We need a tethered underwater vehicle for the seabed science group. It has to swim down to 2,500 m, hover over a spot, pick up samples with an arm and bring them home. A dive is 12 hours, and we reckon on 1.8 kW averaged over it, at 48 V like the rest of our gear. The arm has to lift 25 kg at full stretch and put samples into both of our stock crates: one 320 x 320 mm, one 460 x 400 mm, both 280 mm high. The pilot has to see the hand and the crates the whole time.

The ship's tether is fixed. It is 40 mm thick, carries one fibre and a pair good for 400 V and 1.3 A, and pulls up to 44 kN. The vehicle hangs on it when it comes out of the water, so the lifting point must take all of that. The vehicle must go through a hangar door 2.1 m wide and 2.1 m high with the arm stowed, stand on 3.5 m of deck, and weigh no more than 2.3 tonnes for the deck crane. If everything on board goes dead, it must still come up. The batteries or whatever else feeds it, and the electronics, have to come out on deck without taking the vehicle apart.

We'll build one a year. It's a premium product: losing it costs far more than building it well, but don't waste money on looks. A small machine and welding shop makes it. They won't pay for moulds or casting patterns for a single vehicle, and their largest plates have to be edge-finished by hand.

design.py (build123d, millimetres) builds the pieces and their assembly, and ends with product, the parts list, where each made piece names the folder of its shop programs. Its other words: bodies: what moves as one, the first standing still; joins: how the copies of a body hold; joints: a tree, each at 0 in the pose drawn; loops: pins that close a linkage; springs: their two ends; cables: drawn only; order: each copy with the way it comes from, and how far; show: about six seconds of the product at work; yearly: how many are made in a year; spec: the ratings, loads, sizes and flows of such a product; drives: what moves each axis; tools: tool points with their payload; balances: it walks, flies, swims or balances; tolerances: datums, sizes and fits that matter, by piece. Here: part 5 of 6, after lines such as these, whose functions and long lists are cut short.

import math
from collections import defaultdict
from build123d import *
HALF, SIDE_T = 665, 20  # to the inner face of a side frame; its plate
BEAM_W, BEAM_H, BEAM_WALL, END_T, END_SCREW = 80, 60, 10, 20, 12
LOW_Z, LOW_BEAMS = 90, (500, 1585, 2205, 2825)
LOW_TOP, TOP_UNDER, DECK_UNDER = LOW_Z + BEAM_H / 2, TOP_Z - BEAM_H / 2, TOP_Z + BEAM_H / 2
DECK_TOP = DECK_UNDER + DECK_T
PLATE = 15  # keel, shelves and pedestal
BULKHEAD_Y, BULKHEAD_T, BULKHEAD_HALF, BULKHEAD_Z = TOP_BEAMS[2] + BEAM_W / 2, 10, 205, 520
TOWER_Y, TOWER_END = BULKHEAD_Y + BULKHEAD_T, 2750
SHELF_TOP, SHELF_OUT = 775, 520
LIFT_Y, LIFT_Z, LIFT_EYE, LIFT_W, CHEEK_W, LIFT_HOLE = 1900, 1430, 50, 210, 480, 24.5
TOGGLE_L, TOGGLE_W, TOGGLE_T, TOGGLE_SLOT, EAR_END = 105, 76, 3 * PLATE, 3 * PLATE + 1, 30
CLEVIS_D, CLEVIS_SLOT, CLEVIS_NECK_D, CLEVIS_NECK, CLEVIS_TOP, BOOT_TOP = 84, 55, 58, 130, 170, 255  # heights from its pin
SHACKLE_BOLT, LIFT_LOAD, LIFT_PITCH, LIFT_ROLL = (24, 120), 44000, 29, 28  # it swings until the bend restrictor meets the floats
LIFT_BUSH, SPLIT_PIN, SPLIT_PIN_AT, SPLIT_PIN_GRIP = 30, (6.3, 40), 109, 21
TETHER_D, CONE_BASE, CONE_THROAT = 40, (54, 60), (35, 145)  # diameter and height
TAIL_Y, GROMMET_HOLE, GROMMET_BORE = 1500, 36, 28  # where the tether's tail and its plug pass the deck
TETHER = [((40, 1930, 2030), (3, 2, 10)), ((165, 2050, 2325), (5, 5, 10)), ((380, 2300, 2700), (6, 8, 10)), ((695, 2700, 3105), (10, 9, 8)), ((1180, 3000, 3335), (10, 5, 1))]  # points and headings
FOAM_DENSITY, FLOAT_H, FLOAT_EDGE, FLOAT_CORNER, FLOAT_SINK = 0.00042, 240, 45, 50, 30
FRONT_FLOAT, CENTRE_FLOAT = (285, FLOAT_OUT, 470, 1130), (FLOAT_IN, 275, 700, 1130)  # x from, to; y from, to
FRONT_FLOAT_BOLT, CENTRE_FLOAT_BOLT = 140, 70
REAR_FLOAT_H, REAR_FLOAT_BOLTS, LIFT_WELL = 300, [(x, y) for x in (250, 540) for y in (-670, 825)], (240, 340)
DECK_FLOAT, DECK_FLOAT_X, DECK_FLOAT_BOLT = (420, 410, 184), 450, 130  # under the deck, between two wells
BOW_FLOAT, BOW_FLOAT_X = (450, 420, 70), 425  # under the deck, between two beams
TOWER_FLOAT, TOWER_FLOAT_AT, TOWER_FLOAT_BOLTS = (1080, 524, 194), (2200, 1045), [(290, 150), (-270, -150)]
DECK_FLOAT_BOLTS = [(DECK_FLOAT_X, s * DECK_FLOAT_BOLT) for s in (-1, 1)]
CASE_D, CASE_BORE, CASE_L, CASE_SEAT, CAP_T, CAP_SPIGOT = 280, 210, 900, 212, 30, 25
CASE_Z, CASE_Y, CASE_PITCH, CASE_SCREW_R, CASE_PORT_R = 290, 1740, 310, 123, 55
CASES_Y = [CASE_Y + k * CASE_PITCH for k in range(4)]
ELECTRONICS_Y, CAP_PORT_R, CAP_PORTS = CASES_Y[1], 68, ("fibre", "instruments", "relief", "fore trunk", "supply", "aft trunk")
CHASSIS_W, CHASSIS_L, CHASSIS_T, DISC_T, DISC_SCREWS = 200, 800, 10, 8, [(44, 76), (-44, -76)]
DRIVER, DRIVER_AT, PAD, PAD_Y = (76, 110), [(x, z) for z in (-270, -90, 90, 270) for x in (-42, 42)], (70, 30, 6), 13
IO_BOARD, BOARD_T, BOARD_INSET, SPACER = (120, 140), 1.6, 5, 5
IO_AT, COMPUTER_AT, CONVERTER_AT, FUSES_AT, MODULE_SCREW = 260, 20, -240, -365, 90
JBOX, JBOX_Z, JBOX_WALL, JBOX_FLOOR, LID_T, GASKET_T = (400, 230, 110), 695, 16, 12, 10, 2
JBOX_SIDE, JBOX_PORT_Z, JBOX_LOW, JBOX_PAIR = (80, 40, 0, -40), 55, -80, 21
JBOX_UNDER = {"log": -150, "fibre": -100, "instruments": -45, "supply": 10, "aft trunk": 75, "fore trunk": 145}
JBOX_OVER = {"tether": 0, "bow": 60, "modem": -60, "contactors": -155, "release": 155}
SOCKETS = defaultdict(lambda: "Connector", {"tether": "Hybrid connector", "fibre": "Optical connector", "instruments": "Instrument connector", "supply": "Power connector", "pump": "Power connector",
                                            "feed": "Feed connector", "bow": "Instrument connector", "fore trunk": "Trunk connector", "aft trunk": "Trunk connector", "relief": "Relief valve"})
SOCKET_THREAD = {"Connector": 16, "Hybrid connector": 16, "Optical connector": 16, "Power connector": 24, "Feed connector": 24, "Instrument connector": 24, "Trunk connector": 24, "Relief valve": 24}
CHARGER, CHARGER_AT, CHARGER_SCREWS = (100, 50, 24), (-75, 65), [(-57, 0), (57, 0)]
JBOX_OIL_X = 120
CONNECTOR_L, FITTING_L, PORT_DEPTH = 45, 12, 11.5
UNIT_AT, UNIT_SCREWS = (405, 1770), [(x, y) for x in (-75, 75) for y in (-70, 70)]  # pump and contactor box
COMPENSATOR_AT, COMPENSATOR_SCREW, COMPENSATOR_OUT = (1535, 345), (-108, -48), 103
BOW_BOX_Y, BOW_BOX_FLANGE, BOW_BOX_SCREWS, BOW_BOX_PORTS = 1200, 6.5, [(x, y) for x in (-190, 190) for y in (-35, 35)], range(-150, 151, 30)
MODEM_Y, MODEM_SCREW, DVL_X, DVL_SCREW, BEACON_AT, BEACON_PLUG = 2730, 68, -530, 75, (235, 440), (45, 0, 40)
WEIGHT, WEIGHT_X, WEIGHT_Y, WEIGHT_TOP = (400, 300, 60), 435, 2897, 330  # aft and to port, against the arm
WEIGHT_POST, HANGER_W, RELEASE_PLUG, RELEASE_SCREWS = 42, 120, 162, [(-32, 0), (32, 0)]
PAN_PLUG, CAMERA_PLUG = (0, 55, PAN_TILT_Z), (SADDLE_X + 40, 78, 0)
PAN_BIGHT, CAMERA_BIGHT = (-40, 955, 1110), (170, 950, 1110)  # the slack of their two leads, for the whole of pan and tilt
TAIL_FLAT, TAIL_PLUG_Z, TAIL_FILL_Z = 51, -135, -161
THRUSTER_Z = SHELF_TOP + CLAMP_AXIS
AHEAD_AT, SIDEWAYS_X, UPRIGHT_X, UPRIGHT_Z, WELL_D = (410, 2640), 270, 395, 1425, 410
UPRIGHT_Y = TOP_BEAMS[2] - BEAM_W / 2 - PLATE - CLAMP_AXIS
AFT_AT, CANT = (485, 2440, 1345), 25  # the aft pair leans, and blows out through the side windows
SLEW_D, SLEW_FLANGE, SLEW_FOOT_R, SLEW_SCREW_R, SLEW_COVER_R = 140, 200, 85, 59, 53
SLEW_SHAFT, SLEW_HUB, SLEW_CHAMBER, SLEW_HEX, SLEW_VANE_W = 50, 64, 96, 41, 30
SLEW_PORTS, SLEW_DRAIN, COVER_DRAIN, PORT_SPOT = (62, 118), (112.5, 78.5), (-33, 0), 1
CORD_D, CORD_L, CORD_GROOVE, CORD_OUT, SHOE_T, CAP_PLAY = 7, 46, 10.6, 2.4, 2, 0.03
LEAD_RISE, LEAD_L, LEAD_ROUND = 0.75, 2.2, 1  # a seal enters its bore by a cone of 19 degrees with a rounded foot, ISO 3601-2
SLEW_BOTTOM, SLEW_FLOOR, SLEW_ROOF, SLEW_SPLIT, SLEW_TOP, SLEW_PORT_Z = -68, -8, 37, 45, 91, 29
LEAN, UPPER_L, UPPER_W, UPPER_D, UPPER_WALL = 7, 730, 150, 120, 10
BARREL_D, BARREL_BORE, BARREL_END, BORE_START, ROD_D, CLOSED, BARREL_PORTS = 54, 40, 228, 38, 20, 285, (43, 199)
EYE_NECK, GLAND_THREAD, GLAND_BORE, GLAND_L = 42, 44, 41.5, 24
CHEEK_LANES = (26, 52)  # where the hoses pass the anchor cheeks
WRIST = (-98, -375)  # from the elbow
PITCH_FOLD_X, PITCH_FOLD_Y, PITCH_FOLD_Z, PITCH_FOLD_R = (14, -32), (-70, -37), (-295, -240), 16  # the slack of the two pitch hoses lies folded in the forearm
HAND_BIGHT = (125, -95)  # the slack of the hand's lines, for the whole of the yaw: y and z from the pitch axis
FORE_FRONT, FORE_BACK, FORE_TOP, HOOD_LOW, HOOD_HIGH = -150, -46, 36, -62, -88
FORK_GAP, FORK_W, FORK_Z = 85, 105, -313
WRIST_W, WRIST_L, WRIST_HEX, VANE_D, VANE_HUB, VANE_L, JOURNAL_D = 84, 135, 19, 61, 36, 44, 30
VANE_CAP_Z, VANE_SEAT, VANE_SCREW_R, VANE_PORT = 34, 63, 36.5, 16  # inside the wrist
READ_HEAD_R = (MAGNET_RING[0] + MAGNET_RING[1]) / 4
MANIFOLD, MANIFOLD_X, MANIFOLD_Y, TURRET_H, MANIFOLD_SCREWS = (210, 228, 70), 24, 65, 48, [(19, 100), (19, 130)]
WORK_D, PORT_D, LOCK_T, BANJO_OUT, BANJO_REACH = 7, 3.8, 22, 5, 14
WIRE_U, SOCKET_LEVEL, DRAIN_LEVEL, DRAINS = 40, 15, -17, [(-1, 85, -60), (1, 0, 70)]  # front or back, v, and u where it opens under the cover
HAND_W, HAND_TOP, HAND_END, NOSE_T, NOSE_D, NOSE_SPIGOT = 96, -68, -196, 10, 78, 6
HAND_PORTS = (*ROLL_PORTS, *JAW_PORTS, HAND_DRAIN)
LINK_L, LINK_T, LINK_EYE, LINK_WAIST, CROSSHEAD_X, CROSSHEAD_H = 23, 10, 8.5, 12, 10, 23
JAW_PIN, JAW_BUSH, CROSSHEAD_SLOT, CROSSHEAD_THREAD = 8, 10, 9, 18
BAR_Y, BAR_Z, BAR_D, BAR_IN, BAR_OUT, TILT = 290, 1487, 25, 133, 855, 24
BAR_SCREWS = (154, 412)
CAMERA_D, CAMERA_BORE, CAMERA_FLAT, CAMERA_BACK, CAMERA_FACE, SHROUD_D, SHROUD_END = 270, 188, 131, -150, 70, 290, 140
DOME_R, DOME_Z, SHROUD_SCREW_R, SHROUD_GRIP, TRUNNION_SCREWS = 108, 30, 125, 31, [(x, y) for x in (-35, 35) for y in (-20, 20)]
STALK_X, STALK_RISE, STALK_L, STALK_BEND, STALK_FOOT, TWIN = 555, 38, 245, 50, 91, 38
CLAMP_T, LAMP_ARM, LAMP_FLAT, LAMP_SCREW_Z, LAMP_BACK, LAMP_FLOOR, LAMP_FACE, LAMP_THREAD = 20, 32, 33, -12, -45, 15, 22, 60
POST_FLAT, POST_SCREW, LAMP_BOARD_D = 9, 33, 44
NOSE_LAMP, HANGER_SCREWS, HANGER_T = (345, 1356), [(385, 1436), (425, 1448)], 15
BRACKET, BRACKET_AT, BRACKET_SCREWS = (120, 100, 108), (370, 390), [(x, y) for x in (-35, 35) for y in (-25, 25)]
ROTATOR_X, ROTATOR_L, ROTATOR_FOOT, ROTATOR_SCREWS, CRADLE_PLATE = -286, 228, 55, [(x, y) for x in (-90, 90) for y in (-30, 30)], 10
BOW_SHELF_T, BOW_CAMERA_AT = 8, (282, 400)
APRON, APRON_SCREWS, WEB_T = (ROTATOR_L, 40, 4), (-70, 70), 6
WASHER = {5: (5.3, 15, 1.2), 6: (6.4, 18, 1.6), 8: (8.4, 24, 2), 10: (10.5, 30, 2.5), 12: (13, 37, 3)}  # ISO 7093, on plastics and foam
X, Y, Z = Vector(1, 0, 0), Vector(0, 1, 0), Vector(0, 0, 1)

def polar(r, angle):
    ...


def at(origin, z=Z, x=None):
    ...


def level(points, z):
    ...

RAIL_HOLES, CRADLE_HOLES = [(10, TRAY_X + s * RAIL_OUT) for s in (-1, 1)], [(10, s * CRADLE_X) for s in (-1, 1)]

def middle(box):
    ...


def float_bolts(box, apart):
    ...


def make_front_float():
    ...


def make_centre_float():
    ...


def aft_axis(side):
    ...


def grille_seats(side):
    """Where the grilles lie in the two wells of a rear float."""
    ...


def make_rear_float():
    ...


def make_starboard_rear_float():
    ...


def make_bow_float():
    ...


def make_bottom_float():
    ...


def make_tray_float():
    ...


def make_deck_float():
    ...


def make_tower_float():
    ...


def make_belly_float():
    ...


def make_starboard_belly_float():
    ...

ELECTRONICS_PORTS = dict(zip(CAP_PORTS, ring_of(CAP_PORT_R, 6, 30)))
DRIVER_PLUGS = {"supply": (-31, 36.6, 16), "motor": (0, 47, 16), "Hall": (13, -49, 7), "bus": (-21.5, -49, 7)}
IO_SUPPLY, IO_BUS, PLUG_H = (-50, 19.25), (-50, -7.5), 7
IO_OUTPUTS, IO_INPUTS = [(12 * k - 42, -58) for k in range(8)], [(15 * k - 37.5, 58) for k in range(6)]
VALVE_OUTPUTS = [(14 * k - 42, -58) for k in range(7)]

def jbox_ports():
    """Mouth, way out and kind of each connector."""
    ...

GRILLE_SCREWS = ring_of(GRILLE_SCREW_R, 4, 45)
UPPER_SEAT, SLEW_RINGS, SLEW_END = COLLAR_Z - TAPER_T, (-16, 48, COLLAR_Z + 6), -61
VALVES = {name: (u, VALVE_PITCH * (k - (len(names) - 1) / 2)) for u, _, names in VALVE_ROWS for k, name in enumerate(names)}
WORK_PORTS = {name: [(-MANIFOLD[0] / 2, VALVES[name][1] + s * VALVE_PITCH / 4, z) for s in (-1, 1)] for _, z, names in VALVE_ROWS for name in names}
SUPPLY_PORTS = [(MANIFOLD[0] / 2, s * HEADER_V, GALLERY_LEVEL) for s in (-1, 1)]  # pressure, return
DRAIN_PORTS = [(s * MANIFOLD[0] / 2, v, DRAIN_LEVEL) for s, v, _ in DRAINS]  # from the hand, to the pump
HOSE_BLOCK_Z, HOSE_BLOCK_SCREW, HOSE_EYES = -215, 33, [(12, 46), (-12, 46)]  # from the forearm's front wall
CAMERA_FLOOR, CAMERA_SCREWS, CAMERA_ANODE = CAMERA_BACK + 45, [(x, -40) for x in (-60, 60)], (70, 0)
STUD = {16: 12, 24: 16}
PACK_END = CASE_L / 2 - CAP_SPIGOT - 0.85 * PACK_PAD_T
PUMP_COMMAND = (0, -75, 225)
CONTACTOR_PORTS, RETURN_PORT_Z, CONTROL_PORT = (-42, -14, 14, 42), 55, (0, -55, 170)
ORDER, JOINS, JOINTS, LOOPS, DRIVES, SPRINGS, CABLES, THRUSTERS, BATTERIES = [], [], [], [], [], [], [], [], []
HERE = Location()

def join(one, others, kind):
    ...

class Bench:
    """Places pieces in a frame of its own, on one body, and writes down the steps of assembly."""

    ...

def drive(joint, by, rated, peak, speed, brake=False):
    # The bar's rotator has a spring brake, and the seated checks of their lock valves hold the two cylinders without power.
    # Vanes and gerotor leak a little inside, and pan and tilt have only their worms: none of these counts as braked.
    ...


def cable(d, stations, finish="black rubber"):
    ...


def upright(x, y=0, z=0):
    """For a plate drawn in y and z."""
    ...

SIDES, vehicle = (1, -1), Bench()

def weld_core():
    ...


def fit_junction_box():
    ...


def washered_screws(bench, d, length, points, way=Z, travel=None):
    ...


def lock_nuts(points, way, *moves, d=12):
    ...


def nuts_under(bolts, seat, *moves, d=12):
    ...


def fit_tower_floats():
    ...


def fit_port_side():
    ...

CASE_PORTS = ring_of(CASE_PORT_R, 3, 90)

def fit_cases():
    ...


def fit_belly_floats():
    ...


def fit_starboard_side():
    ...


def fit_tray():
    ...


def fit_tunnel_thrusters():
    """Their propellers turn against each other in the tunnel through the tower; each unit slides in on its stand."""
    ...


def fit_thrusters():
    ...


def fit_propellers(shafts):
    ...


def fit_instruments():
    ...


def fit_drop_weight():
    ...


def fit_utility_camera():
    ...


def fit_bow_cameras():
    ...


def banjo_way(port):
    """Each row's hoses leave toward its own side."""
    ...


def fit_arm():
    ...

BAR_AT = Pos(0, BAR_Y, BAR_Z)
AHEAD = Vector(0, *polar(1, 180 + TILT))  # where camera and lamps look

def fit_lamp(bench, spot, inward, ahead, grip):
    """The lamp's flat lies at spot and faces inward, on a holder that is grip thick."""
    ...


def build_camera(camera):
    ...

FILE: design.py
def fit_light_bar():
    bar = vehicle.aside(BAR_AT * Rot(TILT, 0, 0), "light bar")
    level_bar, camera, lamps = Bench(BAR_AT, "frame", bar.steps), bar.on(at((0, 0, 0), -Y, X)), {}
    rising = level_bar.on(Rot(-STALK_RISE, 0, 0), "light bar")
    build_camera(camera)
    for s in SIDES:
        side = bar.on(at((0, 0, 0), s * X, s * Y))
        side.put("Camera trunnion", Pos(0, 0, CAMERA_FLAT), 20 * Z)
        side.screws(6, 20, level(TRUNNION_SCREWS, CAMERA_FLAT + 10), travel=50)
        tube = side.put("Light bar", HERE, 50 * Z)
        join(tube, side.put("Tube plug", Pos(0, 0, BAR_OUT - 12), 20 * Z), "press")
        side.screws(6, 45, [(0, 22, BAR_SCREWS[0])], Y)
        if s > 0:
            level_bar.put("Bar block", upright(BRACKET_AT[0] + 35), 480 * X)
        else:
            rotator = vehicle.aside(Pos(ROTATOR_X, BAR_Y, BAR_Z))
            parts = [rotator.copy("Tilt rotator", at((0, 0, 0), -X, -Y)), side.copy("Tilt rotator output", Pos(0, 0, -ROTATOR_X))]
            rotator.step(parts)
            rotator.put("Rotator cradle", Pos(0, 0, -ROTATOR_FOOT - CRADLE_PLATE), -20 * Z)
            rotator.screws(8, 25, level(ROTATOR_SCREWS, -ROTATOR_FOOT - CRADLE_PLATE), -Z)
            apron = rotator.on(at((0, -52, -ROTATOR_FOOT - CRADLE_PLATE), -Y, X))
            apron.put("Rotator apron", HERE, 20 * Z)
            apron.screws(4, 12, [(u, CRADLE_PLATE / 2, APRON[2]) for u in APRON_SCREWS])
            level_bar.fit(rotator, "rotator", -700 * X)
            side.screws(6, 45, [(0, 22, BAR_SCREWS[1])], Y)
        holder = rising.on(at((s * (HALF - HANGER_T - 30), -TWIN / 2, 0), s * X, s * Y))
        clamp = holder.put("Twin clamp", HERE, 250 * Z)
        stalk = rising.aside()
        corner = at((s * STALK_X, -TWIN, 0), -s * Z, s * X)
        bent = stalk.put("Lamp stalk", corner)
        join(bent, stalk.put("Stalk web", corner, 30 * Y - s * 30 * X), "weld")
        join(bent, stalk.put("Lamp post", at((s * STALK_X, -STALK_L, 0), -Y, X), -30 * Y), "weld")
        join(bent, stalk.put("Tube plug", at((s * (STALK_X + STALK_FOOT - 12), -TWIN, 0), s * X), s * 20 * X), "press")
        rising.fit(stalk, "stalk", -s * 40 * X)
        holder.screws(6, 35, [(0, 18, CLAMP_T / 2)], Y)
        join(clamp, [tube, bent], "clamp")
        lamps["stalk", s] = fit_lamp(level_bar.on(HERE, "light bar"), Vector(s * (STALK_X - POST_FLAT), *polar(STALK_L + POST_SCREW, 180 - STALK_RISE)), s * X, AHEAD, 2 * POST_FLAT)
        level_bar.put("Bar hanger", upright(s * (HALF - HANGER_T / 2) - HANGER_T / 2), s * 220 * X)
        holder = side.on(at((0, 0, BAR_OUT - CLAMP_T), Z, -Y))
        join(tube, holder.put("Lamp clamp", HERE, 30 * Z), "clamp")
        holder.screws(5, 25, [(-22, 13, CLAMP_T / 2)], Y)
        lamps["end", s] = fit_lamp(bar, (s * BAR_OUT, 0, -LAMP_ARM), -s * X, -Y, CLAMP_T)
    for s in SIDES:
        vehicle.put("Bar bracket", Pos(s * BRACKET_AT[0], BRACKET_AT[1], TOP_UNDER), 80 * Z)
        vehicle.screws(8, 20, [(s * BRACKET_AT[0] + x, BRACKET_AT[1] + y, TOP_UNDER - BOW_SHELF_T) for x, y in BRACKET_SCREWS], -Z)
    vehicle.fit(bar, "light bar", 350 * Z)
    top = TOP_UNDER + BRACKET[2]
    vehicle.screws(8, 20, [(x - BRACKET_AT[0], BRACKET_AT[1] + y, top + CRADLE_PLATE) for x, y in BRACKET_SCREWS], travel=250)
    washered_screws(vehicle, 8, 40, [(BRACKET_AT[0] + x, BRACKET_AT[1] + y, top + 25) for x, y in BRACKET_SCREWS if x > 0])
    for s in SIDES:
        vehicle.screws(8, 35, [(s * (HALF + SIDE_T), y, z) for y, z in HANGER_SCREWS], s * X)
        lamps["nose", s] = fit_lamp(vehicle, (s * HALF, *NOSE_LAMP), s * X, -Y, SIDE_T)
    level_bar.hinge("bar tilt", "light bar", X, (-20 - TILT, 60 - TILT))
    drive("bar tilt", parts, 40, 80, 20, True)
    return camera, lamps


def fit_top_floats():
    bolts = {}
    for piece, box, apart, length in (("Front float", FRONT_FLOAT, FRONT_FLOAT_BOLT, 280), ("Centre float", CENTRE_FLOAT, CENTRE_FLOAT_BOLT, 240)):
        x, y = middle(box)
        vehicle.several(piece, [Pos(s * x, y, DECK_TOP) for s in SIDES], 450 * Z)
        bolts[piece] = [(s * u, v) for s in SIDES for u, v in float_bolts(box, apart)]
        washered_screws(vehicle, 12, length, level(bolts[piece], DECK_TOP + FLOAT_H - FLOAT_SINK))
    y, seat = middle(FRONT_FLOAT)[1], DECK_UNDER - BOW_FLOAT[2] + FLOAT_SINK
    for s in SIDES:
        vehicle.put("Bow float", at((s * BOW_FLOAT_X, y, DECK_UNDER), -Z, s * X), -160 * Z, -s * 40 * X, -1500 * Y)
    nuts_under(bolts["Front float"], seat, -100 * Z, -1500 * Y)
    for s in SIDES:
        hung = [(s * x, LIFT_Y + y) for x, y in DECK_FLOAT_BOLTS]
        vehicle.put("Deck float", at((s * DECK_FLOAT_X, LIFT_Y, DECK_UNDER), -Z, X), -115 * Z, s * 600 * X)
        vehicle.screws(12, 180, level(hung, DECK_TOP))
        nuts_under(hung, DECK_UNDER - DECK_FLOAT[2] + FLOAT_SINK, -60 * Z, s * 600 * X)
    for s, piece in zip(SIDES, ("Rear float", "Starboard rear float")):
        vehicle.put(piece, Pos(0, LIFT_Y, DECK_TOP), 450 * Z)
    rear = [(s * x, LIFT_Y + y) for s in SIDES for x, y in REAR_FLOAT_BOLTS]
    washered_screws(vehicle, 12, 300, level(rear, DECK_TOP + REAR_FLOAT_H - FLOAT_SINK))
    lock_nuts([(x, y, DECK_UNDER) for x, y in bolts["Centre float"] + rear if y < TOWER_Y], -Z, -150 * Z, -1500 * Y)
    for s in SIDES:
        lock_nuts([(x, y, DECK_UNDER) for x, y in rear if y > TOWER_Y and s * x > 0], -Z, -150 * Z, s * 600 * X)


def shackle_bolt(bench):
    """Its plain shank is the pin, and turns in the bush. The lock nut is only run up to the ear, and a split pin keeps it on."""
    bench.put("Shackle bolt", at((TOGGLE_W / 2, 0, 0), X, Z), (SHACKLE_BOLT[1] + 5) * X)
    bench.standard("Lock nut M24", "ISO7040 M24", [at((-TOGGLE_W / 2, 0, 0), -X)], -50 * X)
    bench.put("Split pin", at((TOGGLE_W / 2 - SPLIT_PIN_AT, 0, SPLIT_PIN_GRIP / 2), Z, Y), 45 * Z)


def fit_clevis():
    toggle = vehicle.on(Pos(0, LIFT_Y, LIFT_Z), "toggle")
    join(vehicle.put("Lift bush", upright(-TOGGLE_T / 2, LIFT_Y, LIFT_Z), 50 * X), ["Keel-1", "Lift cheek-1", "Lift cheek-2"], "press")
    link = toggle.aside(at((0, 0, 0), -Y, X))
    join(link.put("Tether toggle"), link.put("Lift bush", Pos(0, TOGGLE_L, -TOGGLE_T / 2), 50 * Z), "press")
    toggle.fit(link, "toggle", 100 * Z)
    shackle_bolt(toggle)
    socket = toggle.on(Pos(0, 0, TOGGLE_L) * Rot(0, 0, 90), "tether end")
    join(socket.put("Tether clevis", HERE, 80 * Z), socket.put("Bend restrictor", HERE, 50 * Z), "glue")
    shackle_bolt(socket)
    vehicle.hinge("tether pitch", "toggle", X, (-LIFT_PITCH, LIFT_PITCH), (0, LIFT_Y, LIFT_Z), slack=True)
    toggle.hinge("tether roll", "tether end", Y, (-LIFT_ROLL, LIFT_ROLL), (0, 0, TOGGLE_L), slack=True)
    return socket


weld_core()
JUNCTION = fit_junction_box()
fit_tower_floats()
fit_tunnel_thrusters()
fit_port_side()
CHASSIS, DRIVERS = fit_cases()
fit_belly_floats()
SHAFTS = fit_thrusters()
fit_starboard_side()
fit_tray()
fit_instruments()
fit_drop_weight()
PAN_HEAD, PAN_SADDLE = fit_utility_camera()
fit_bow_cameras()
SLEW, VALVE_BOX, UPPER, FORE, LIFT_CYLINDER, ELBOW_CYLINDER, WRIST_BLOCK, HAND = fit_arm()
CAMERA, LAMPS = fit_light_bar()
CLEVIS = fit_clevis()
fit_top_floats()
fit_propellers(SHAFTS)


# ---------------------------------------------------------------- cables and hoses

# 48 V drive rail: three packs of 50.4 V, 100 A fused each -> battery leads -> contactor box (300 A, main fuse 250 A) -> two
#   single cores of 95 mm2 (195 A at peak) -> junction box -> pump (35 A, fuse 50 A) and electronics case (2 x 35 mm2, 160 A at
#   peak, fuse 175 A). There each thruster, 20 A at peak, has its fuse and driver. Two trunks of four motors each lead back to the
#   junction box, and from there one cable to each thruster carries its three phases and Hall signals.
# 48 V standby rail: the packs' side of the contactors, behind the isolating plug and a 25 A fuse -> control cable -> junction
#   box -> instrument cable -> converter (16 A). The contactors switch only thrusters and pump, so the vehicle still answers when they drop.
# Contactors: their coils are fed from the packs' side. The switch board closes them through the precharge by the close line in the
#   control cable; they stay in only while its watchdog pulses the hold line. After a hang or a reset the pilot closes them again
#   over the fibre. The stop switch breaks the coils' feed.
# Steady 24 V rail: converter, 6 A -> computer and switch board, and by the instrument cable modem and Doppler log.
# Bow 24 V rail: converter, 19 A, on only while the contactors' auxiliary contact is closed -> instrument cable -> bow trunk -> bow
#   junction box -> cameras, bar rotator, pan and tilt unit (each with its driver and encoder inside) and the arm's valve box.
#   Video (Ethernet) and the arm's bus (RS-485) come back in the same cables.
# Lamp rail: the converter's 48 V, switched by the computer -> instrument cable -> bow trunk -> bow junction box -> six lamps (0.3 A each).
# Drop weight: the release burns its wire from its own cell. The pilot fires it by the switch board, the ship by the acoustic
#   beacon and the bow trunk, or else its timer does.
# Pump: its command lead carries the switch board's enable line and the bus. It runs only while the arm works, and no faster than
#   holds 18 MPa; without the enable it stands, and its unloading valve lets the pressure line down.
# Arm: the valve driver has a full bridge for each of the seven valves (0.25 A either way), and reads the six joint sensors at 5 V.
# Oil: the pump gives 18 MPa through two hoses to the manifold, and from there two lines to each actuator. Under each valve a
#   lock valve shuts both lines until the valve sends oil, and lets an outside push blow off to tank at 20 MPa. A drain line ties
#   the valve box and the bearing rooms of slew unit and hand to the pump's tank, which the port compensator keeps just over
#   sea pressure; the starboard one does the same for the junction box.
# Tether: its tail brings a fibre and 400 V, 1.3 A to the junction box. The fibre goes on by two optical connectors to the
#   computer. The current feeds the charger (58.8 V, 8 A), and goes by the control cable to the packs' side of the contactors.

JBOX_Y = BULKHEAD_Y - JBOX_PORT_Z
JBOX_OUT, JBOX_UP = JBOX[0] / 2 + CONNECTOR_L, JBOX[1] / 2 + CONNECTOR_L
PLUG_OUT, CASE_OUT = TAIL_FLAT + CONNECTOR_L, CASE_L / 2 + CAP_T + CONNECTOR_L
BOW_LANE, HOSE = DECK_UNDER - 80, "#2b3a55 rubber"


def lead(d, *corners, finish="black rubber"):
    cable(d, vehicle.run(3 * d + 1, *corners), finish)


def lay_thruster_cables():
    plug_z, up_z = THRUSTER_Z + PLUG_OUT, UPRIGHT_Z + TAIL_PLUG_Z
    aft, ahead = Vector(AFT_AT) + aft_axis(1) * TAIL_PLUG_Z, AHEAD_AT[1] + TAIL_PLUG_Z
    sideways, (tunnel_y, tunnel_z) = SIDEWAYS_X - TAIL_PLUG_Z, TOWER_FLOAT_AT
    routes = [
        [(290, JBOX_Y, 1180), (UPRIGHT_X, 1650, 1180), (UPRIGHT_X, 1650, up_z), (UPRIGHT_X, UPRIGHT_Y + PLUG_OUT, up_z)],
        [(308, JBOX_Y, 1130), (308, 1800, 1130), (aft.X, 2100, 1130), (aft.X, 2240, aft.Z), (aft.X, aft.Y - PLUG_OUT, aft.Z)],
        [(326, JBOX_Y, 1090), (326, 1880, 1090), (sideways, 2040, tunnel_z), (sideways, tunnel_y - PLUG_OUT, tunnel_z)],
        [(344, JBOX_Y, 1105), (344, 1950, 1105), (AHEAD_AT[0], 2120, 1160), (AHEAD_AT[0], ahead, 1160), (AHEAD_AT[0], ahead, plug_z)],
    ]
    for s in SIDES:
        for dz, route in zip(JBOX_SIDE, routes):
            start = [(JBOX_OUT, JBOX_Y, JBOX_Z + dz), (route[0][0], JBOX_Y, JBOX_Z + dz)]
            lead(14, *[(s * x, y, z) for x, y, z in start + route])


def lay_supply():
    low, box_x, box_z = JBOX_Z + JBOX_LOW, -UNIT_AT[0] - 105, SHELF_TOP + 90
    aft, fore = JBOX_Y + JBOX_PAIR, JBOX_Y - JBOX_PAIR
    ports = [UNIT_AT[1] + y for y in CONTACTOR_PORTS]
    z = CASE_Z + CASE_PORT_R
    lead(18, (-CASE_OUT, CASES_Y[0], z), (-630, CASES_Y[0], z), (-630, ports[1], box_z), (box_x, ports[1], box_z))
    for y, port, lane in zip(CASES_Y[2:], ports[2:], (480, 505)):
        lead(18, (-CASE_OUT, y, z), (-605, y, z), (-605, y, lane), (-605, port, lane), (-605, port, box_z), (box_x, port, box_z))
    for x, y, z in ((-605, fore, box_z), (-575, aft, SHELF_TOP + RETURN_PORT_Z)):
        lead(19, (box_x, ports[0], z), (x, ports[0], z), (x, y, z), (x, y, low), (-JBOX_OUT, y, low))
    pump = (UNIT_AT[0] - 30, UNIT_AT[1] - 75, SHELF_TOP + 250)
    lead(14, (JBOX_OUT, aft, low), (pump[0], aft, low), (pump[0], aft, pump[2]), pump)
    command = Vector(*UNIT_AT, SHELF_TOP) + PUMP_COMMAND
    lead(10, (JBOX_OUT, fore, low), (command.X, fore, low), (command.X, fore, command.Z), command)
    under, lane = JBOX_Z - JBOX_UP, 474
    for name, d in (("fibre", 8), ("instruments", 20), ("supply", 24), ("aft trunk", 20), ("fore trunk", 20)):
        x, (u, v) = JBOX_UNDER[name], ELECTRONICS_PORTS[name]
        y, z = ELECTRONICS_Y + u, CASE_Z + v
        out, across = (590, y) if v > 0 else (615, y - 25)
        lead(d, (x, JBOX_Y, under), (x, JBOX_Y, min(lane, under - 3.6 * d)), (x + 170, JBOX_Y + 100, lane), (x + 170, across, lane), (out, across, lane), (out, y, z), (CASE_OUT, y, z))
    log = LOW_BEAMS[1] - BEAM_W / 2 - 76
    loop = [vehicle.end((-440, 1410, 590), (-1, -2, 0)), vehicle.end((-455, 1300, 480), -Z), vehicle.end((DVL_X, log, 230), -Z), vehicle.end((DVL_X, log, LOW_Z + 100), -Z)]
    cable(10, vehicle.run(31, (JBOX_UNDER["log"], JBOX_Y, under), (JBOX_UNDER["log"], JBOX_Y, lane), (-260, 1530, lane)) + loop, "#d9531e rubber")
    over = JBOX_Z + JBOX_UP
    lead(10, (-60, JBOX_Y, over), (-60, JBOX_Y, 1000), (-225, JBOX_Y, 1250), (-225, 2880, 1250), (0, 2880, 1250), (0, 2880, DECK_TOP + 50), (0, MODEM_Y + 75, DECK_TOP + 50))
    lead(16, (60, JBOX_Y, over), (60, JBOX_Y, 1150), (60, 1400, BOW_LANE), (60, BOW_BOX_Y + 75, BOW_LANE))
    x, control = JBOX_OVER["contactors"], Vector(-UNIT_AT[0], UNIT_AT[1], SHELF_TOP) + CONTROL_PORT
    lead(12, (x, JBOX_Y, over), (x, JBOX_Y, 1000), (control.X, control.Y, 1000), control)
    x, y, release = JBOX_OVER["release"], TOWER_END + 15, WEIGHT_TOP + PLATE + RELEASE_PLUG
    lead(8, (x, JBOX_Y, over), (x, JBOX_Y, 1000), (225, JBOX_Y, 1250), (225, y, 1250), (20, y, 1250), (20, y, 545), (WEIGHT_X, WEIGHT_Y, 545), (WEIGHT_X, WEIGHT_Y, release))

def lay_tether():
    cable(TETHER_D, CLEVIS.run(0, (0, 0, CONE_THROAT[1] + 3), (0, 0, BOOT_TOP)) + [vehicle.end(*station) for station in TETHER], "#b4e01e rubber")
    z = LIFT_Z + TOGGLE_L
    bight = [CLEVIS.end((0, 0, CONE_THROAT[1] + 3), -Z), CLEVIS.end((0, 0, CONE_BASE[1] + 25), -Z), CLEVIS.end((0, 12, CONE_BASE[1] - 3), (0, 1, -1)), CLEVIS.end((0, 40, CLEVIS_SLOT - 9), Y), vehicle.end((-70, LIFT_Y - 50, z + 20), (1, -3, -1))]
    cable(10, bight + vehicle.run(31, (0, LIFT_Y - 160, z), (0, TAIL_Y, z), (0, TAIL_Y, 1100), (0, JBOX_Y, 1000), (0, JBOX_Y, JBOX_Z + JBOX_UP)))


def bow_lead(port, lane, *onward):
    """Forward from the bow junction box, round the utility camera and under the beams."""
    x, y = BOW_BOX_PORTS[port], BOW_BOX_Y - 75
    return vehicle.run(31, (x, y, BOW_LANE), (x, y - 60 - (150 - abs(x)) * 0.6, BOW_LANE), (lane, 890, BOW_LANE), *onward)


def lay_bow_cables():
    socket = LAMP_BACK - CONNECTOR_L
    for s, ports in ((1, (10, 9, 8)), (-1, (1, 2, 3))):
        nose, end, stalk = (LAMPS[place, s] for place in ("nose", "end", "stalk"))
        plug = nose.point(0, 0, socket)
        cable(10, bow_lead(ports[0], plug.X, (plug.X, 462, BOW_LANE), (plug.X, 462, plug.Z), plug))
        rise = lambda x: [(s * x, 430, BOW_LANE), (s * x, 430, 1440)]
        cable(10, bow_lead(ports[1], s * 560, *rise(560)) + [vehicle.end((s * 680, 450, 1590), s * X), end.end((0, 0, socket - 20), Z), end.end((0, 0, socket), Z)])
        cable(10, bow_lead(ports[2], s * 510, *rise(510)) + [vehicle.end((s * 540, 375, 1630), (0, -1, 3)), vehicle.end((s * 530, 245, 1750), -Y), stalk.end((0, 0, socket), Z)])
        x, y, z = s * BOW_CAMERA_AT[0], BOW_CAMERA_AT[1] + 78, TOP_UNDER - BOW_SHELF_T - 40
        lead(10, (s * 200, BOW_BOX_Y, BOW_LANE), (x, BOW_BOX_Y, BOW_LANE), (x, 1080, z), (x, y, z))
    x = ROTATOR_X + 10
    cable(10, bow_lead(4, -310, (-310, 560, BOW_LANE), (-175, 395, BOW_LANE), (-175, 395, BAR_Z), (x, 395, BAR_Z), (x, BAR_Y + 70, BAR_Z)))
    x, under, beacon = -JBOX_OVER["bow"], BOW_LANE - 14, Vector(-BEACON_AT[0], BEACON_AT[1], TOP_UNDER) + BEACON_PLUG
    lead(8, (x, BOW_BOX_Y + 75, BOW_LANE), (x, 1330, BOW_LANE), (-330, 1330, under), (-330, 560, under), (-150, beacon.Y, under), (-150, beacon.Y, beacon.Z), beacon)
    back = BOW_BOX_Y - 75
    cable(10, [vehicle.end((0, back, BOW_LANE), -Y), vehicle.end(PAN_BIGHT, (-1, -3, 0)), PAN_HEAD.end(PAN_PLUG, -Y)])
    cable(10, [vehicle.end((30, back, BOW_LANE), -Y), vehicle.end(CAMERA_BIGHT, -Y), PAN_SADDLE.end(CAMERA_PLUG, -Y)])
    cable(10, bow_lead(7, 175, (175, 460, BOW_LANE), (175, 460, 1440)) + [vehicle.end((110, 590, 1640), (-2, 1, 0)), CAMERA.end((0, 60, CAMERA_BACK - CONNECTOR_L), Z)])
    cable(8, [CAMERA.end(p, way) for p, way in (((0, 139, -100), X), ((96, 101, -70), (7, -7, 4)), ((200, 14, 0), (7, -6, 4)))], "white plastic")  # the camera's safety lanyard


def coil(radius, z, angles=(0, -60, -120, -180, -230)):
    """A slack part-turn round the slew unit."""
    return [SLEW.end((*polar(radius, angle), z), polar(1, angle - 90)) for angle in angles]


def nipple(port, way):
    """The station at a fitting of the valve box."""
    return VALVE_BOX.end(Vector(port) + X * math.copysign(FITTING_L, port[0]), way)


def banjo(port):
    """The station where a hose leaves the manifold's front."""
    return VALVE_BOX.end(Vector(port) - X * BANJO_OUT + banjo_way(port) * BANJO_REACH, banjo_way(port))


def lay_oil_lines():
    pump_y, pump_z, box = UNIT_AT[1] - 75, SHELF_TOP + 250, (-JBOX_OIL_X, JBOX_Y, JBOX_Z + JBOX[1] / 2 + FITTING_L)
    x, y, z = HALF - COMPENSATOR_OUT, COMPENSATOR_AT[0], COMPENSATOR_AT[1] + 140
    lead(8, (x, y, z), (x, y, pump_z + 22), (UNIT_AT[0] + 15, y, pump_z + 22), (UNIT_AT[0] + 15, pump_y, pump_z + 22), finish=HOSE)
    lead(8, (-x, y, z), (-x, y, 870), (box[0] - 80, y, 870), (*box[:2], 870), box, finish=HOSE)
    for k, (d, stub, rise, port) in enumerate(((12, 0, 0, SUPPLY_PORTS[0]), (12, 30, 0, SUPPLY_PORTS[1]), (8, -15, 22, DRAIN_PORTS[1]))):
        x, y, side, (w, v, across) = UNIT_AT[0] + stub, 1490 - 20 * k, -600 + 16 * k, port
        way = vehicle.run(55, (x, pump_y, pump_z + rise), (x, y, pump_z + rise), (x, y, 900), (side, y, 900), (side, y, 560), (side, 1150, 420), (side, 780, 375))
        cable(d, way + coil(174 + 16 * k, 25) + [VALVE_BOX.end((w + 80, v - 50, across - 40), (-1, 2, 1)), nipple(port, -X)], HOSE)
    angle, z = SLEW_DRAIN
    out, tee = Vector(*polar(1, angle)), SLEW.end((206, 0, 25), -Y)  # the slew unit's two drains join here by tees that are not drawn
    cable(5, [SLEW.end(out * (SLEW_D / 2 - PORT_SPOT + FITTING_L) + Z * z, out), SLEW.end((0, 125, 70), X), SLEW.end((170, 100, 40), (1, -1, 0)), tee], HOSE)
    cable(5, [SLEW.end((*COVER_DRAIN, SLEW_BOTTOM - 6 - FITTING_L), -Z), SLEW.end((-70, 0, -110), -X), SLEW.end((-200, 0, -10), Z), SLEW.end((-206, 0, 25), Z)], HOSE)


def lay_arm_supply():
    w, x, y = MANIFOLD[0] / 2, BOW_BOX_PORTS[0], BOW_BOX_Y - 75
    way = vehicle.run(40, (x, y, BOW_LANE), (x, y - 45, BOW_LANE), (-620, y - 45, BOW_LANE), (-620, 1450, 1050), (-620, 1450, 560), (-620, 1150, 420), (-620, 780, 375))
    cable(12, way + coil(198, 45) + [VALVE_BOX.end((w + 120, -40, -40), (-1, 1, 1)), VALVE_BOX.end((w + CONNECTOR_L, 0, SOCKET_LEVEL), -X)], "#c9b424 rubber")
    cable(5, [SLEW.end((10, 10, SLEW_BOTTOM - 12), (1, 1, 0)), SLEW.end((90, 30, SLEW_BOTTOM - 12), X), SLEW.end((215, 0, -20), Z), SLEW.end((198, 0, 45), (-1, 0, 1))])  # a moulded splice, not drawn, joins it to the arm's cable
    for k, (port, angle) in enumerate(zip(WORK_PORTS["slew"], SLEW_PORTS)):
        out, turn = Vector(*polar(1, angle)), coil(120 + 10 * k, 55, (-20, -80, -140, -200 - 20 * (1 - k)))
        cable(6, [banjo(port), VALVE_BOX.end((-w - 8, -100, 54 + 9 * k), (0, -3, 1)), VALVE_BOX.end((-w - 4, -150, 74 + 9 * k), (1, -2, 1)), *turn, SLEW.end(out * (SLEW_D / 2 - PORT_SPOT + FITTING_L) + Z * SLEW_PORT_Z, -out)], HOSE)
    cable(10, [vehicle.end((-650, 1440, 790), (0, -660, -415)), vehicle.end((-620, 780, 385), (0, -660, -415))], "white plastic")  # the cord that holds the hoses up, and its turn round the frame's neck
    inner, outer = -HALF + 8, -HALF - SIDE_T - 8
    lead(5, (-650, 1440, 790), (inner, 1522, 790), (outer, 1522, 790), (outer, 1420, 790), (-650, 1420, 790), (-650, 1440, 790), finish="white plastic")
    for angle in (-75, -125, -175, -215):  # ties round the coil
        tie = SLEW.on(Rot(0, 0, angle))
        cable(2, tie.run(7, (190, 0, 18), (214, 0, 18), (205, 0, 56), (162, 0, 30), (168, 0, 18), (190, 0, 18)), "white plastic")


def over_the_shoulder(port, x):
    """A slack bight before the manifold, which the shoulder's swing takes up, and on into the upper arm at x."""
    u, v, across = Vector(port) - X * (BANJO_OUT + 7)
    down = across + banjo_way(port).Z * (BANJO_REACH + 20)
    way = math.copysign(1, x - MANIFOLD_X - down)
    up = down + way * max(40, abs(x - MANIFOLD_X - down))
    return [banjo(port), VALVE_BOX.end((u, v - 20, down), -Y), VALVE_BOX.end((u, -108, (down + up) / 2), way * Z), VALVE_BOX.end((u - 3, -88, up), Y), UPPER.end((x, 38, 70), Z)]


def lay_arm_hoses():
    w, h, port = MANIFOLD[0] / 2, MANIFOLD[1] / 2, BARREL_D / 2 - PORT_SPOT + FITTING_L
    for start, z, x in zip(WORK_PORTS["shoulder"], BARREL_PORTS, (58, 51)):
        cable(6, over_the_shoulder(start, x) + [UPPER.end((x, 2, 112), (0, -1, 1)), LIFT_CYLINDER.end((port + 19, 0, z + 19), -Z), LIFT_CYLINDER.end((port, 0, z), -X)], HOSE)
    for start, z, x in zip(WORK_PORTS["elbow"], BARREL_PORTS, (-CHEEK_LANES[1] - 4, 4 - CHEEK_LANES[1])):
        cable(6, over_the_shoulder(start, x) + [UPPER.end((x, 20, 150), Z), UPPER.end((x, 0, 320), Z), UPPER.end((x, 0, 404), Z), ELBOW_CYLINDER.end((port + 19, 0, z - 19), Z), ELBOW_CYLINDER.end((port, 0, z), -X)], HOSE)
    gathers = [UPPER.end((x, 30, 140), Z) for x in (18, 36)]  # from here to the hose block, each sleeve with its five lines is drawn as one
    for gather, x, names in zip(gathers, (8, 24), (("roll", "jaw"), ("pitch", "yaw"))):
        for k, start in enumerate(port for name in names for port in WORK_PORTS[name]):
            cable(5, over_the_shoulder(start, x + 4 * k) + [gather], HOSE)
    cable(5, over_the_shoulder(DRAIN_PORTS[0], 40) + [gathers[1]], HOSE)
    eye_y = FORE_FRONT + 10 + HOSE_EYES[0][1]
    for gather, lane, (eye, _), s in zip(gathers, CHEEK_LANES, HOSE_EYES, (-1, 1)):
        apart = 8 * s
        cable(15, [gather, UPPER.end((lane, 22, 240), Z), UPPER.end((lane, 0, 320), Z), UPPER.end((lane, 0, 398), Z), UPPER.end((46 + apart, 0, 450), Z), UPPER.end((46 + apart, 20, 560), Z), UPPER.end((46 + apart, 66, 640), (1, 2, 2)), UPPER.end((104 + apart, 20, UPPER_L - 10), -Y),
                   FORE.end((108 + apart, eye_y, -100), -Z), FORE.end((53, eye_y + apart, -163), -X), FORE.end((eye, eye_y, HOSE_BLOCK_Z + 8), -Z), FORE.end((eye, eye_y, HOSE_BLOCK_Z - 10), -Z)], "#c9b424 rubber")
    half = WRIST_W / 2 + FITTING_L

    def from_the_eye(eye, y):
        return FORE.end((HOSE_EYES[eye][0], eye_y + y, HOSE_BLOCK_Z - 10), -Z)

    def down_the_wrist(s, k):
        x, y = 74 + 6 * (k // 2), 6 * (k % 2) - 3
        way = [FORE.end((s * 53, WRIST[0] + y, -268 + 6 * (k // 2)), s * X), FORE.end((s * (x + 8), WRIST[0] + y, -300), -Z)]
        beside = (s * (x + 25), y + HAND_BIGHT[0], HAND_BIGHT[1]) if k > 1 else (s * x, y, -60)
        return [from_the_eye(s > 0 and k in (0, 1, 6), y)] + way + [WRIST_BLOCK.end(beside, -Z)]

    (rising, falling), (low, high), bend = PITCH_FOLD_Y, PITCH_FOLD_Z, PITCH_FOLD_R
    for s, x in zip(SIDES, PITCH_FOLD_X):
        eye = (HOSE_EYES[1][0], eye_y + 3 * s)
        fold = FORE.run(bend, (*eye, HOSE_BLOCK_Z - 10), (*eye, low), (x, rising, low), (x, rising, high), (x, falling, high), (x, falling, high - 20))
        cable(5, fold + [WRIST_BLOCK.end((0, half + bend, s * VANE_PORT + bend), -Z), WRIST_BLOCK.end((0, half, s * VANE_PORT), -Y)], HOSE)
    targets = [WRIST_BLOCK.end((half, 0, s * VANE_PORT - WRIST_L), -X) for s in SIDES] + [HAND.end((HAND_W / 2 + FITTING_L, 0, z), -X) for z in HAND_PORTS]
    for k, target in enumerate(targets):
        cable(5, down_the_wrist(1, k) + [target], HOSE)
    cover = -WRIST_W / 2
    for k, way in enumerate(([WRIST_BLOCK.end((-40, cover - 16, -40), (1, 0, 1)), WRIST_BLOCK.end((0, cover, 0), Y)], [WRIST_BLOCK.end((cover, 0, -WRIST_L), X)], [HAND.end((-42, 0, HAND_TOP + 3), X)])):
        cable(4, down_the_wrist(-1, k) + way)
    head = -FORK_W / 2
    cable(2, [FORE.end((head, WRIST[0], WRIST[1] + READ_HEAD_R), -X), FORE.end((head - 16, WRIST[0] - 15, WRIST[1] + 8), (0, -2, -1)), WRIST_BLOCK.end((-40, cover - 16, 3), X), WRIST_BLOCK.end((0, cover, 3), Y)])
    cable(2, [HAND.end((0, head, -READ_HEAD_R), -Y), HAND.end((-15, head - 16, -8), (-2, 0, 1)), WRIST_BLOCK.end((cover - 16, -40, 3 - WRIST_L), Y), WRIST_BLOCK.end((cover, 0, 3 - WRIST_L), X)])
    side, socket = -UPPER_W / 2 - 10, [VALVE_BOX.end((WIRE_U, h + CONNECTOR_L, -SOCKET_LEVEL), Y), VALVE_BOX.end((WIRE_U - 40, h + 75, -40), -X), VALVE_BOX.end((-w - 14, h + 10, -50), -Y)]
    cable(5, socket + [VALVE_BOX.end((-w - 12, 0, -50), -Y), *over_the_shoulder((-w, 0, DRAIN_LEVEL), 14)[2:], gathers[0]])
    cable(5, socket + [VALVE_BOX.end((-w - 14, 0, -110 - MANIFOLD_X), -Y), UPPER.end((side, 0, 0), X)])
    cable(5, [UPPER.end((side, 0, 4), -X), UPPER.end((side - 18, 20, 40), Z), UPPER.end((side + 5, 48, 200), Z), UPPER.end((side + 5, 48, 560), Z), UPPER.end((side - 18, 10, UPPER_L - 30), Z), UPPER.end((side, 0, UPPER_L), X)])


CONNECTOR_IN, BOARD_TOP, RED = STUD[16], SPACER + BOARD_T, "red plastic"


def wire_housings():
    """From the connectors' inner ends to what each housing holds."""
    for thruster in THRUSTERS:
        cable(5, [thruster.end((TAIL_FLAT - CONNECTOR_IN, 0, TAIL_PLUG_Z), -X), thruster.end((22, 0, -118), Z), thruster.end((30, 0, -82), Z), thruster.end((31, 0, -75), Z)])
    for case in BATTERIES:
        cable(14, case.run(0, (*CASE_PORTS[0], CASE_L / 2 + CAP_T - STUD[24]), (*CASE_PORTS[0], PACK_END - 30)))
    for lamp in LAMPS.values():
        for x, finish in ((2.1, RED), (-2.1, "black plastic")):
            cable(1.7, lamp.run(0, (x, 0, LAMP_BACK + CONNECTOR_IN), (x, 0, LAMP_FLOOR)), finish)
    cable(5, CAMERA.run(16, (0, 60, CAMERA_BACK + CONNECTOR_IN), (0, 60, CAMERA_FLOOR + 45), (0, 28, CAMERA_FLOOR + 45)))
    for (x, y, z), way, socket in jbox_ports():
        d, pole = SOCKET_THREAD[socket], (way.X * 138.5, y / 4) if way.X else (max(-130, min(130, 20 * round((x - 10) / 20) + 10)), way.Y * 25)
        if socket not in (SOCKETS["tether"], SOCKETS["fibre"]):
            cable(d / 2, [JUNCTION.end(Vector(x, y, z) - way * STUD[d], -way), JUNCTION.end((*pole, JBOX_FLOOR + 30), -way)])
    wall, top, (x, y) = JBOX[1] / 2 - CONNECTOR_IN, JBOX_FLOOR + CHARGER[2], CHARGER_AT
    tether, contactors = (JUNCTION.end((JBOX_OVER[name], wall, JBOX_PORT_Z), -Y) for name in ("tether", "contactors"))
    cable(3, [tether, JUNCTION.end((-50, 0, 80), (-1, -1, 0)), JUNCTION.end((JBOX_UNDER["fibre"], -wall, JBOX_PORT_Z), -Y)], "yellow plastic")
    for start, s in ((tether, 1), (contactors, -1)):
        cable(4, [start, JUNCTION.end((x + s * 56, y, JBOX_PORT_Z), -s * X), JUNCTION.end((x + s * 38, y, top), -Z)], RED)


def wire_chassis():
    """The drivers' leads run in looms: supply to the fuse block; motor, Hall and bus to the cap."""
    near = CHASSIS_L / 2 + DISC_T + CAP_SPIGOT + CAP_T - STUD[24]
    disc, loom, (row, low) = CHASSIS_L / 2 - 5, -48 - CHASSIS_T, ELECTRONICS_PORTS["aft trunk"]
    low, high, lowest = (v - CHASSIS_T / 2 for v in (low, CAP_PORT_R, -CAP_PORT_R))
    for k, (bench, (across, along)) in enumerate(zip(DRIVERS, DRIVER_AT)):
        for j, (name, (x, y, h)) in enumerate(DRIVER_PLUGS.items()):
            (u, v), lane, fuse = polar(6, 45 * k + 30 * j), math.copysign(row, across), math.copysign(12 + 7 * k, across)
            if name == "supply":
                way = [CHASSIS.end((fuse, b, loom), -Y) for b in (along + y - 30, FUSES_AT + 20)] + [CHASSIS.end((fuse, FUSES_AT, -CHASSIS_T - 30), Z)]
            else:
                way = [CHASSIS.end((lane + u, b, c + v), Y) for b, c in ((along + y + 30, loom), (disc - 35, loom), (disc, low), (near, low))]
            cable(5 if h > PLUG_H else 2.5, [bench.end((x, y, BOARD_TOP + h), Z)] + way, RED)
    cable(18, CHASSIS.run(55, (0, near, lowest), (0, FUSES_AT + 35, lowest), (0, FUSES_AT, -CHASSIS_T - 30)), RED)
    for s in SIDES:  # the standby rail to the converter, and its three rails back
        cable(6, CHASSIS.run(19, (6 * s, near, high + 2), (6 * s, CONVERTER_AT + 70, high + 2), (6 * s, CONVERTER_AT + 70, 40)), RED)
    cable(6, CHASSIS.run(0, (0, CONVERTER_AT + 90, 25), (0, COMPUTER_AT - 100, 25)), RED)
    cable(6, CHASSIS.run(20, (0, near, high), (0, IO_AT, high), (0, COMPUTER_AT + 100, 45)))
    x, y = ELECTRONICS_PORTS["fibre"]
    cable(3, CHASSIS.run(0, *[(-x, along, y - CHASSIS_T / 2) for along in (near + STUD[24] - STUD[16], COMPUTER_AT + 100)]), "yellow plastic")
    for x, y in (IO_SUPPLY, IO_BUS):
        cable(2, [CHASSIS.end((x, IO_AT + y, BOARD_TOP + PLUG_H), Z), CHASSIS.end((x, IO_AT + y - 30, 50), -Y), CHASSIS.end((x + y, COMPUTER_AT + 100, 50), -Y)], RED)
    for k, (x, y) in enumerate(IO_OUTPUTS + IO_INPUTS):
        u, v = polar(4, 25 * k)
        way = [(x / 2, IO_AT + y + 30), (u, disc), (u, near)]
        cable(1.5, [CHASSIS.end((x, IO_AT + y, BOARD_TOP + PLUG_H), Z)] + [CHASSIS.end((a, b, high + v), Y) for a, b in way], RED)


def wire_valve_box():
    """All leads pass through the manifold's wire hole and under the board."""
    w, h, t = (v / 2 for v in MANIFOLD)
    under, plugs, (side, end) = t + SPACER / 2 - 0.3, t + BOARD_TOP + PLUG_H, (v / 2 + 8 for v in IO_BOARD)

    def to_plug(u, v, start, x, y):
        edge = (-side, y) if x == IO_SUPPLY[0] else (x, math.copysign(end, y))
        return VALVE_BOX.run(4, *start, (WIRE_U + u, v, under), (x, y, under), (*edge, under), (*edge, plugs + 10), (x, y, plugs + 10), (x, y, plugs))

    for k, ((u, v), (x, y)) in enumerate(zip(VALVES.values(), VALVE_OUTPUTS)):
        for s, finish in ((-1, RED), (1, "black plastic")):
            lane, z = 2 * (k - 3) + s / 2, -t - LOCK_T - 36 + 2 * s
            cable(1, to_plug(lane, -3, [(u + 8.5, v, z), (10, v, z), (WIRE_U + lane, -3, z)], x + s * 1.25, y), finish)
    for (x, y), lane in ((IO_SUPPLY, 1), (IO_BUS, -1)):
        cable(2, to_plug(0, lane, [(w - CONNECTOR_IN, lane, SOCKET_LEVEL), (WIRE_U, lane, SOCKET_LEVEL)], x, y), RED)
    for k, (x, y) in enumerate(IO_INPUTS):
        u = WIRE_U + k - 2.5
        cable(1, to_plug(k - 2.5, 4, [(u, h - CONNECTOR_IN, -SOCKET_LEVEL), (u, h - 22, -SOCKET_LEVEL), (u, h - 22, -t - 8), (u, 4, -t - 8)], x, y), RED)


wire_housings()
wire_chassis()
wire_valve_box()
lay_thruster_cables()
lay_supply()
lay_tether()
lay_bow_cables()
lay_oil_lines()
lay_arm_supply()
lay_arm_hoses()


# ---------------------------------------------------------------- product

ALUMINIUM, STAINLESS, ACETAL, BRONZE = "aluminium 6061-T6", "stainless steel 316", "acetal (POM)", "phosphor bronze"
BLACK, ARM_GREY, ORANGE = "black paint", "#3c4542 anodised aluminium", "#e2571e plastic"
MADE = {
    (ALUMINIUM, BLACK): ["Side frame", "Deck beam", "Bow beam", "Tray beam", "Cradle beam", "Beam end", "Keel", "Bulkhead", "Thruster shelf", "Thruster plate", "Deck", "Fin", "Bow shelf", "Front bar", "Bar plug",
                         "Pedestal web", "Pedestal top", "Pedestal gusset", "Pedestal brace", "Tray deck", "Guard spider", "Guard ring", "Lift cheek", "Weight post", "Weight ledge", "Thruster strut",
                         "Tunnel foot", "Tunnel post", "Tunnel grille", "Well grille"],
    ("mild steel S235", BLACK): ["Drop weight"],
    (ALUMINIUM, "#1c1c1e anodised aluminium"): ["Case tube", "Blind cap", "Port cap", "Electronics cap", "Junction box", "Junction lid", "Thruster tube", "Front support",
                                              "Output cone", "Rear support", "Camera housing", "Lamp body", "Lamp bezel", "Rotator cradle", "Twin clamp"],
    (ALUMINIUM, "aluminium"): ["Tray rail", "Tray side", "Tray rib", "Tray ear", "Chassis plate", "Chassis disc", "Bar bracket", "Camera trunnion", "Rotator apron", "Lamp clamp"],
    (ALUMINIUM, ARM_GREY): ["Slew housing", "Slew cap", "Slew cover", "Turret", "Valve manifold", "Valve cover", "Upper arm", "Anchor cheek", "Cylinder barrel", "Forearm", "Elbow hood", "Wrist block", "Vane cap", "Wrist boss",
                            "Board cover", "Cylinder gland", "Sensor cover", "Hand cheek", "Hand housing", "Hand nose", "Oil sleeve", "Palm"],
    (STAINLESS, "stainless steel"): ["Tether clevis", "Probe rod", "Thruster shaft", "Slew shaft", "Slew collar", "Turret washer", "Pivot pin", "Lever pin", "Anchor pin", "Cylinder piston", "Rod eye", "Hexagon pin",
                                     "Roll spindle", "Jaw piston", "Finger", "Toggle link", "Crosshead", "Light bar", "Lamp stalk", "Stalk web", "Lamp post", "Tether toggle"],
    (BRONZE, "bronze"): ["Slew vane", "Vane rotor", "Jaw gland"],
    (ACETAL, "black plastic"): ["Probe holster", "End dome", "Bias piston", "Hub cone", "Thruster clamp", "Camera shroud", "Bar hanger", "Bar block", "Hose block"],
    (ACETAL, "white plastic"): ["Probe handle"],
    ("HDPE", "black plastic"): ["Case cradle"],
    ("rubber NBR", "black rubber"): ["Junction gasket", "Valve gasket", "Slew energiser", "Wrist energiser", "Pack pad"],
    ("PTFE", "grey plastic"): ["Slew vane seal", "Slew hub seal", "Slew shoe", "Wrist vane seal", "Wrist hub seal", "Wrist shoe"],
    ("FR4", "green plastic"): ["Thruster driver", "Switch board", "Valve driver", "Lamp board"],
}


def thread(male, d, pitch, start, end):
    return {"male": male, "d": d, "pitch": pitch, "from": list(start), "to": list(end)}


def axial_thread(male, d, start, end, pitch=1.5):
    return [thread(male, d, pitch, (0, 0, start), (0, 0, end))]


def tapped(d, pitch, depth, points, way):
    return [thread(False, d, pitch, p, Vector(p) + way * depth) for p in points]


STUD_THREADS = tapped(10, 1.5, BEAM_WALL, [(x, 0, BEAM_H / 2) for _, x in CRADLE_HOLES], -Z)
PLANNED_THREADS = {
    "Tray beam": STUD_THREADS,
    "Cradle beam": STUD_THREADS,
    "Slew shaft": axial_thread(True, SLEW_SHAFT, SLEW_END + 1, SLEW_END + 18),
    "Lamp body": axial_thread(True, LAMP_THREAD, 9, LAMP_FACE - 3),
    "Lamp bezel": axial_thread(False, LAMP_THREAD, 10, LAMP_FACE - 3),
    "Cylinder barrel": axial_thread(False, GLAND_THREAD, BARREL_END - 12, BARREL_END - LEAD_L),
    "Cylinder gland": axial_thread(True, GLAND_THREAD, -11, -3),
    "Cylinder piston": axial_thread(True, 16, 3 - EYE_NECK, 19 - EYE_NECK),
    "Rod eye": axial_thread(False, 16, -EYE_NECK, 22.5 - EYE_NECK),
    "Jaw piston": axial_thread(True, 12, -14.5, -2.5, 1),
    "Crosshead": tapped(12, 1, CROSSHEAD_THREAD, [(0, CROSSHEAD_H, 0)], -Y),
}


def bought(name, material, finish, grams=None, **more):
    return {"bought": name, "material": material, "finish": finish, **({"grams": grams} if grams else {}), **more}


def steel(name, grams=None, **more):
    return bought(name, STAINLESS, "stainless steel", grams, **more)


def rubber(name):
    return bought(name, "rubber NBR", "black rubber")


def housed(name, grams, finish=BLACK, **more):
    return bought(name, ALUMINIUM, finish, grams, **more)


def foam_module(shape, finish, kind="", **more):
    """Glass microspheres in epoxy, cast to size by their maker."""
    size = shape.bounding_box().size
    return bought(f"syntactic buoyancy module {size.X:.0f} x {size.Y:.0f} x {size.Z:.0f}, 420 kg/m3{kind}", "resin", finish, round(shape.volume * FOAM_DENSITY, -2), **more)


def grille_inserts(side):
    return [t for seat in map(Plane, grille_seats(side)) for t in tapped(8, 1.25, 30, [seat.from_local_coords(p) for p in GRILLE_SCREWS], -seat.z_dir)]


def race(name, grams=None):
    return bought(name, "bearing steel 100Cr6", "steel", grams)


MOTOR = "frameless brushless motor 95 x 143, 48 V 900 W, 12 N m, with Hall encoder"
ROLL_MOTOR = "gerotor hydraulic motor 32 cm3 with angle encoder, 85 N m"
ROTATOR = "oil-filled hollow-shaft rotary actuator 24 V 40 N m, strain wave gear, brake and encoder"
PAN_TILT = "oil-filled pan and tilt actuator 24 V 8 N m, with worm gears and encoders"
RELEASE = "burn-wire release actuator 5 kN with its own cell, timer and two fire inputs, M12 stud"
COMPENSATOR_THREADS = tapped(8, 1.25, 24, [(COMPENSATOR_OUT, 0, z) for z in COMPENSATOR_SCREW], -X)
BOUGHT = {
    "Front float": foam_module(make_front_float(), ORANGE),
    "Centre float": foam_module(make_centre_float(), ORANGE),
    "Rear float": foam_module(make_rear_float(), ORANGE, ", port, with stainless inserts", threads=grille_inserts(1)),
    "Starboard rear float": foam_module(make_starboard_rear_float(), ORANGE, ", starboard, with stainless inserts", threads=grille_inserts(-1)),
    "Bow float": foam_module(make_bow_float(), BLACK),
    "Bottom float": foam_module(make_bottom_float(), BLACK),
    "Tray float": foam_module(make_tray_float(), BLACK),
    "Deck float": foam_module(make_deck_float(), BLACK),
    "Tower float": foam_module(make_tower_float(), BLACK),
    "Belly float": foam_module(make_belly_float(), BLACK, ", port"),
    "Starboard belly float": foam_module(make_starboard_belly_float(), BLACK, ", starboard"),
    "Front crate": bought("stacking crate 320 x 320 x 280", "HDPE", "black plastic", 1400),
    "Rear crate": bought("stacking crate 460 x 400 x 280", "HDPE", "#581c14 plastic", 2000),
    **{f"Washer M{d}": steel(f"large washer ISO7093 M{d}, {across} x {thick}") for d, (_, across, thick) in WASHER.items()},
    "Tube plug": rubber("vented bung 21 x 12"),
    "Shackle bolt": steel("shackle bolt M24x120, A4-80, with a plain shank of 74 and a split pin hole", threads=axial_thread(True, SHACKLE_BOLT[0], 2 - TOGGLE_W, -SHACKLE_BOLT[1], 3)),
    "Split pin": steel("opened split pin ISO1234 6.3 x 40, in 24 mm pin, A4", set=True),  # its legs are bent once it is in
    "Lift bush": bought("marine composite bush with PTFE 24.5 x 30 x 45, 100 MPa", "phenolic laminate", "grey plastic"),  # its bore leaves room for swell and silt
    "Grommet": rubber("open grommet 28 x 36 for a 6 mm plate"),
    "Rail buffer": rubber("vented end buffer for square tube 40 x 5"),
    "Bend restrictor": bought("polyurethane bend restrictor for a 40 mm tether", "TPU", "black rubber"),
    "Board spacer": bought("spacer sleeve 3.2 x 6 x 5", "PA6", "white plastic"),
    "Thermal pad": bought("ceramic-filled putty gap pad 70 x 30 x 6, 3 W/mK, self-adhesive", "silicone", "grey rubber", 35),
    "Circlip 17": steel("shaft circlip DIN 471 17 x 1, groove 16.2 x 1.1"),
    "Circlip 20": steel("shaft circlip DIN 471 20 x 1.2, groove 19 x 1.3"),
    "Circlip 35": steel("shaft circlip DIN 471 35 x 1.5, groove 33 x 1.6"),
    "Bearing 6003 outer ring": {"bought": "BEARING 6003"},
    "Bearing 6003 inner ring": {"bought": "BEARING 6003"},
    "Bearing 6007 outer ring": race("deep groove ball bearing 6007, 35 x 62 x 14", 105),
    "Bearing 6007 inner ring": race("deep groove ball bearing 6007, 35 x 62 x 14", 50),
    "Bearing 16009 outer ring": race("deep groove ball bearing 16009, 45 x 75 x 10", 110),
    "Bearing 16009 inner ring": race("deep groove ball bearing 16009, 45 x 75 x 10", 60),
    "Bearing 30210 outer ring": race("taper roller bearing 30210, 50 x 90 x 21.75", 178),
    "Bearing 30210 inner ring": race("taper roller bearing 30210, 50 x 90 x 21.75", 362),
    "Slew nut": bought("self-locking shaft nut M50x1.5, 70 x 14", "steel C45", "steel", threads=axial_thread(False, SLEW_SHAFT, 0, 14)),
    "Shaft seal 17": rubber("shaft seal 17 x 30 x 7"),
    "Shaft seal 50": rubber("shaft seal 50 x 65 x 8"),
    "Shaft seal 70": rubber("shaft seal 70 x 90 x 10"),
    "Sea bush": bought("water-lubricated plain bush 17 x 21 x 12", "PTFE", "grey plastic"),
    "Eye bush": bought("wrapped bush 20 x 23 x 25", BRONZE, "bronze"),
    "Rod bush": bought("PTFE-lined wrapped bush 20 x 23 x 10", BRONZE, "bronze"),
    "Journal bush": bought("PTFE-lined wrapped bush 30 x 34 x 10, 140 MPa", BRONZE, "bronze"),
    "Jaw bush": bought("PTFE-lined wrapped bush 8 x 10 x 10, 140 MPa", BRONZE, "bronze"),
    "Back-up ring": bought("scarf-cut back-up ring 66.2 x 70 x 1.4", "PTFE", "white plastic", flexible=True),
    "Wear band": bought("split piston guide ring 40 x 35 x 5.4", ACETAL, "grey plastic"),
    "Wiper": rubber("rod wiper 20 x 28 x 5"),
    "Slew shim": bought("shim ring DIN 988 50 x 62, 0.3 to 0.7 thick", "spring steel", "steel"),
    "Pivot bush": bought("flanged composite bush 20 x 23 x 11.5", BRONZE, "bronze", 12),
    "Magnet": {"bought": "MAGNET 6x3"},  # magnetised across, and potted in its glue
    "Wrist magnet": bought("sealed absolute magnetic encoder ring 52 x 68 x 2", "stainless steel 430", "black rubber", 18),
    "Sealing cord": rubber(f"round sealing cord {CORD_D} x {CORD_L}"),
    "Connector": bought("wet-mate bulkhead connector M16x1.5 with seal and keyed plug, 3 x 25 A and 6 signals", STAINLESS, "black rubber", 70, threads=axial_thread(True, 16, 0, -STUD[16])),
    "Power connector": bought("wet-mate bulkhead connector M24x1.5 with seal and keyed plug, two poles, 200 A", STAINLESS, "black rubber", 190, threads=axial_thread(True, 24, 0, -STUD[24])),
    "Feed connector": bought("wet-mate bulkhead connector M24x1.5 with seal and plug keyed to its pole, one pole of 300 A for 95 mm2", STAINLESS, "black rubber", 260, threads=axial_thread(True, 24, 0, -STUD[24])),
    "Instrument connector": bought("dry-mate bulkhead connector M24x1.5, 36 mm face, with seal and keyed plug, 6 x 25 A, 42 signals and 4 Ethernet pairs", STAINLESS, "black rubber", 320, threads=axial_thread(True, 24, 0, -STUD[24])),
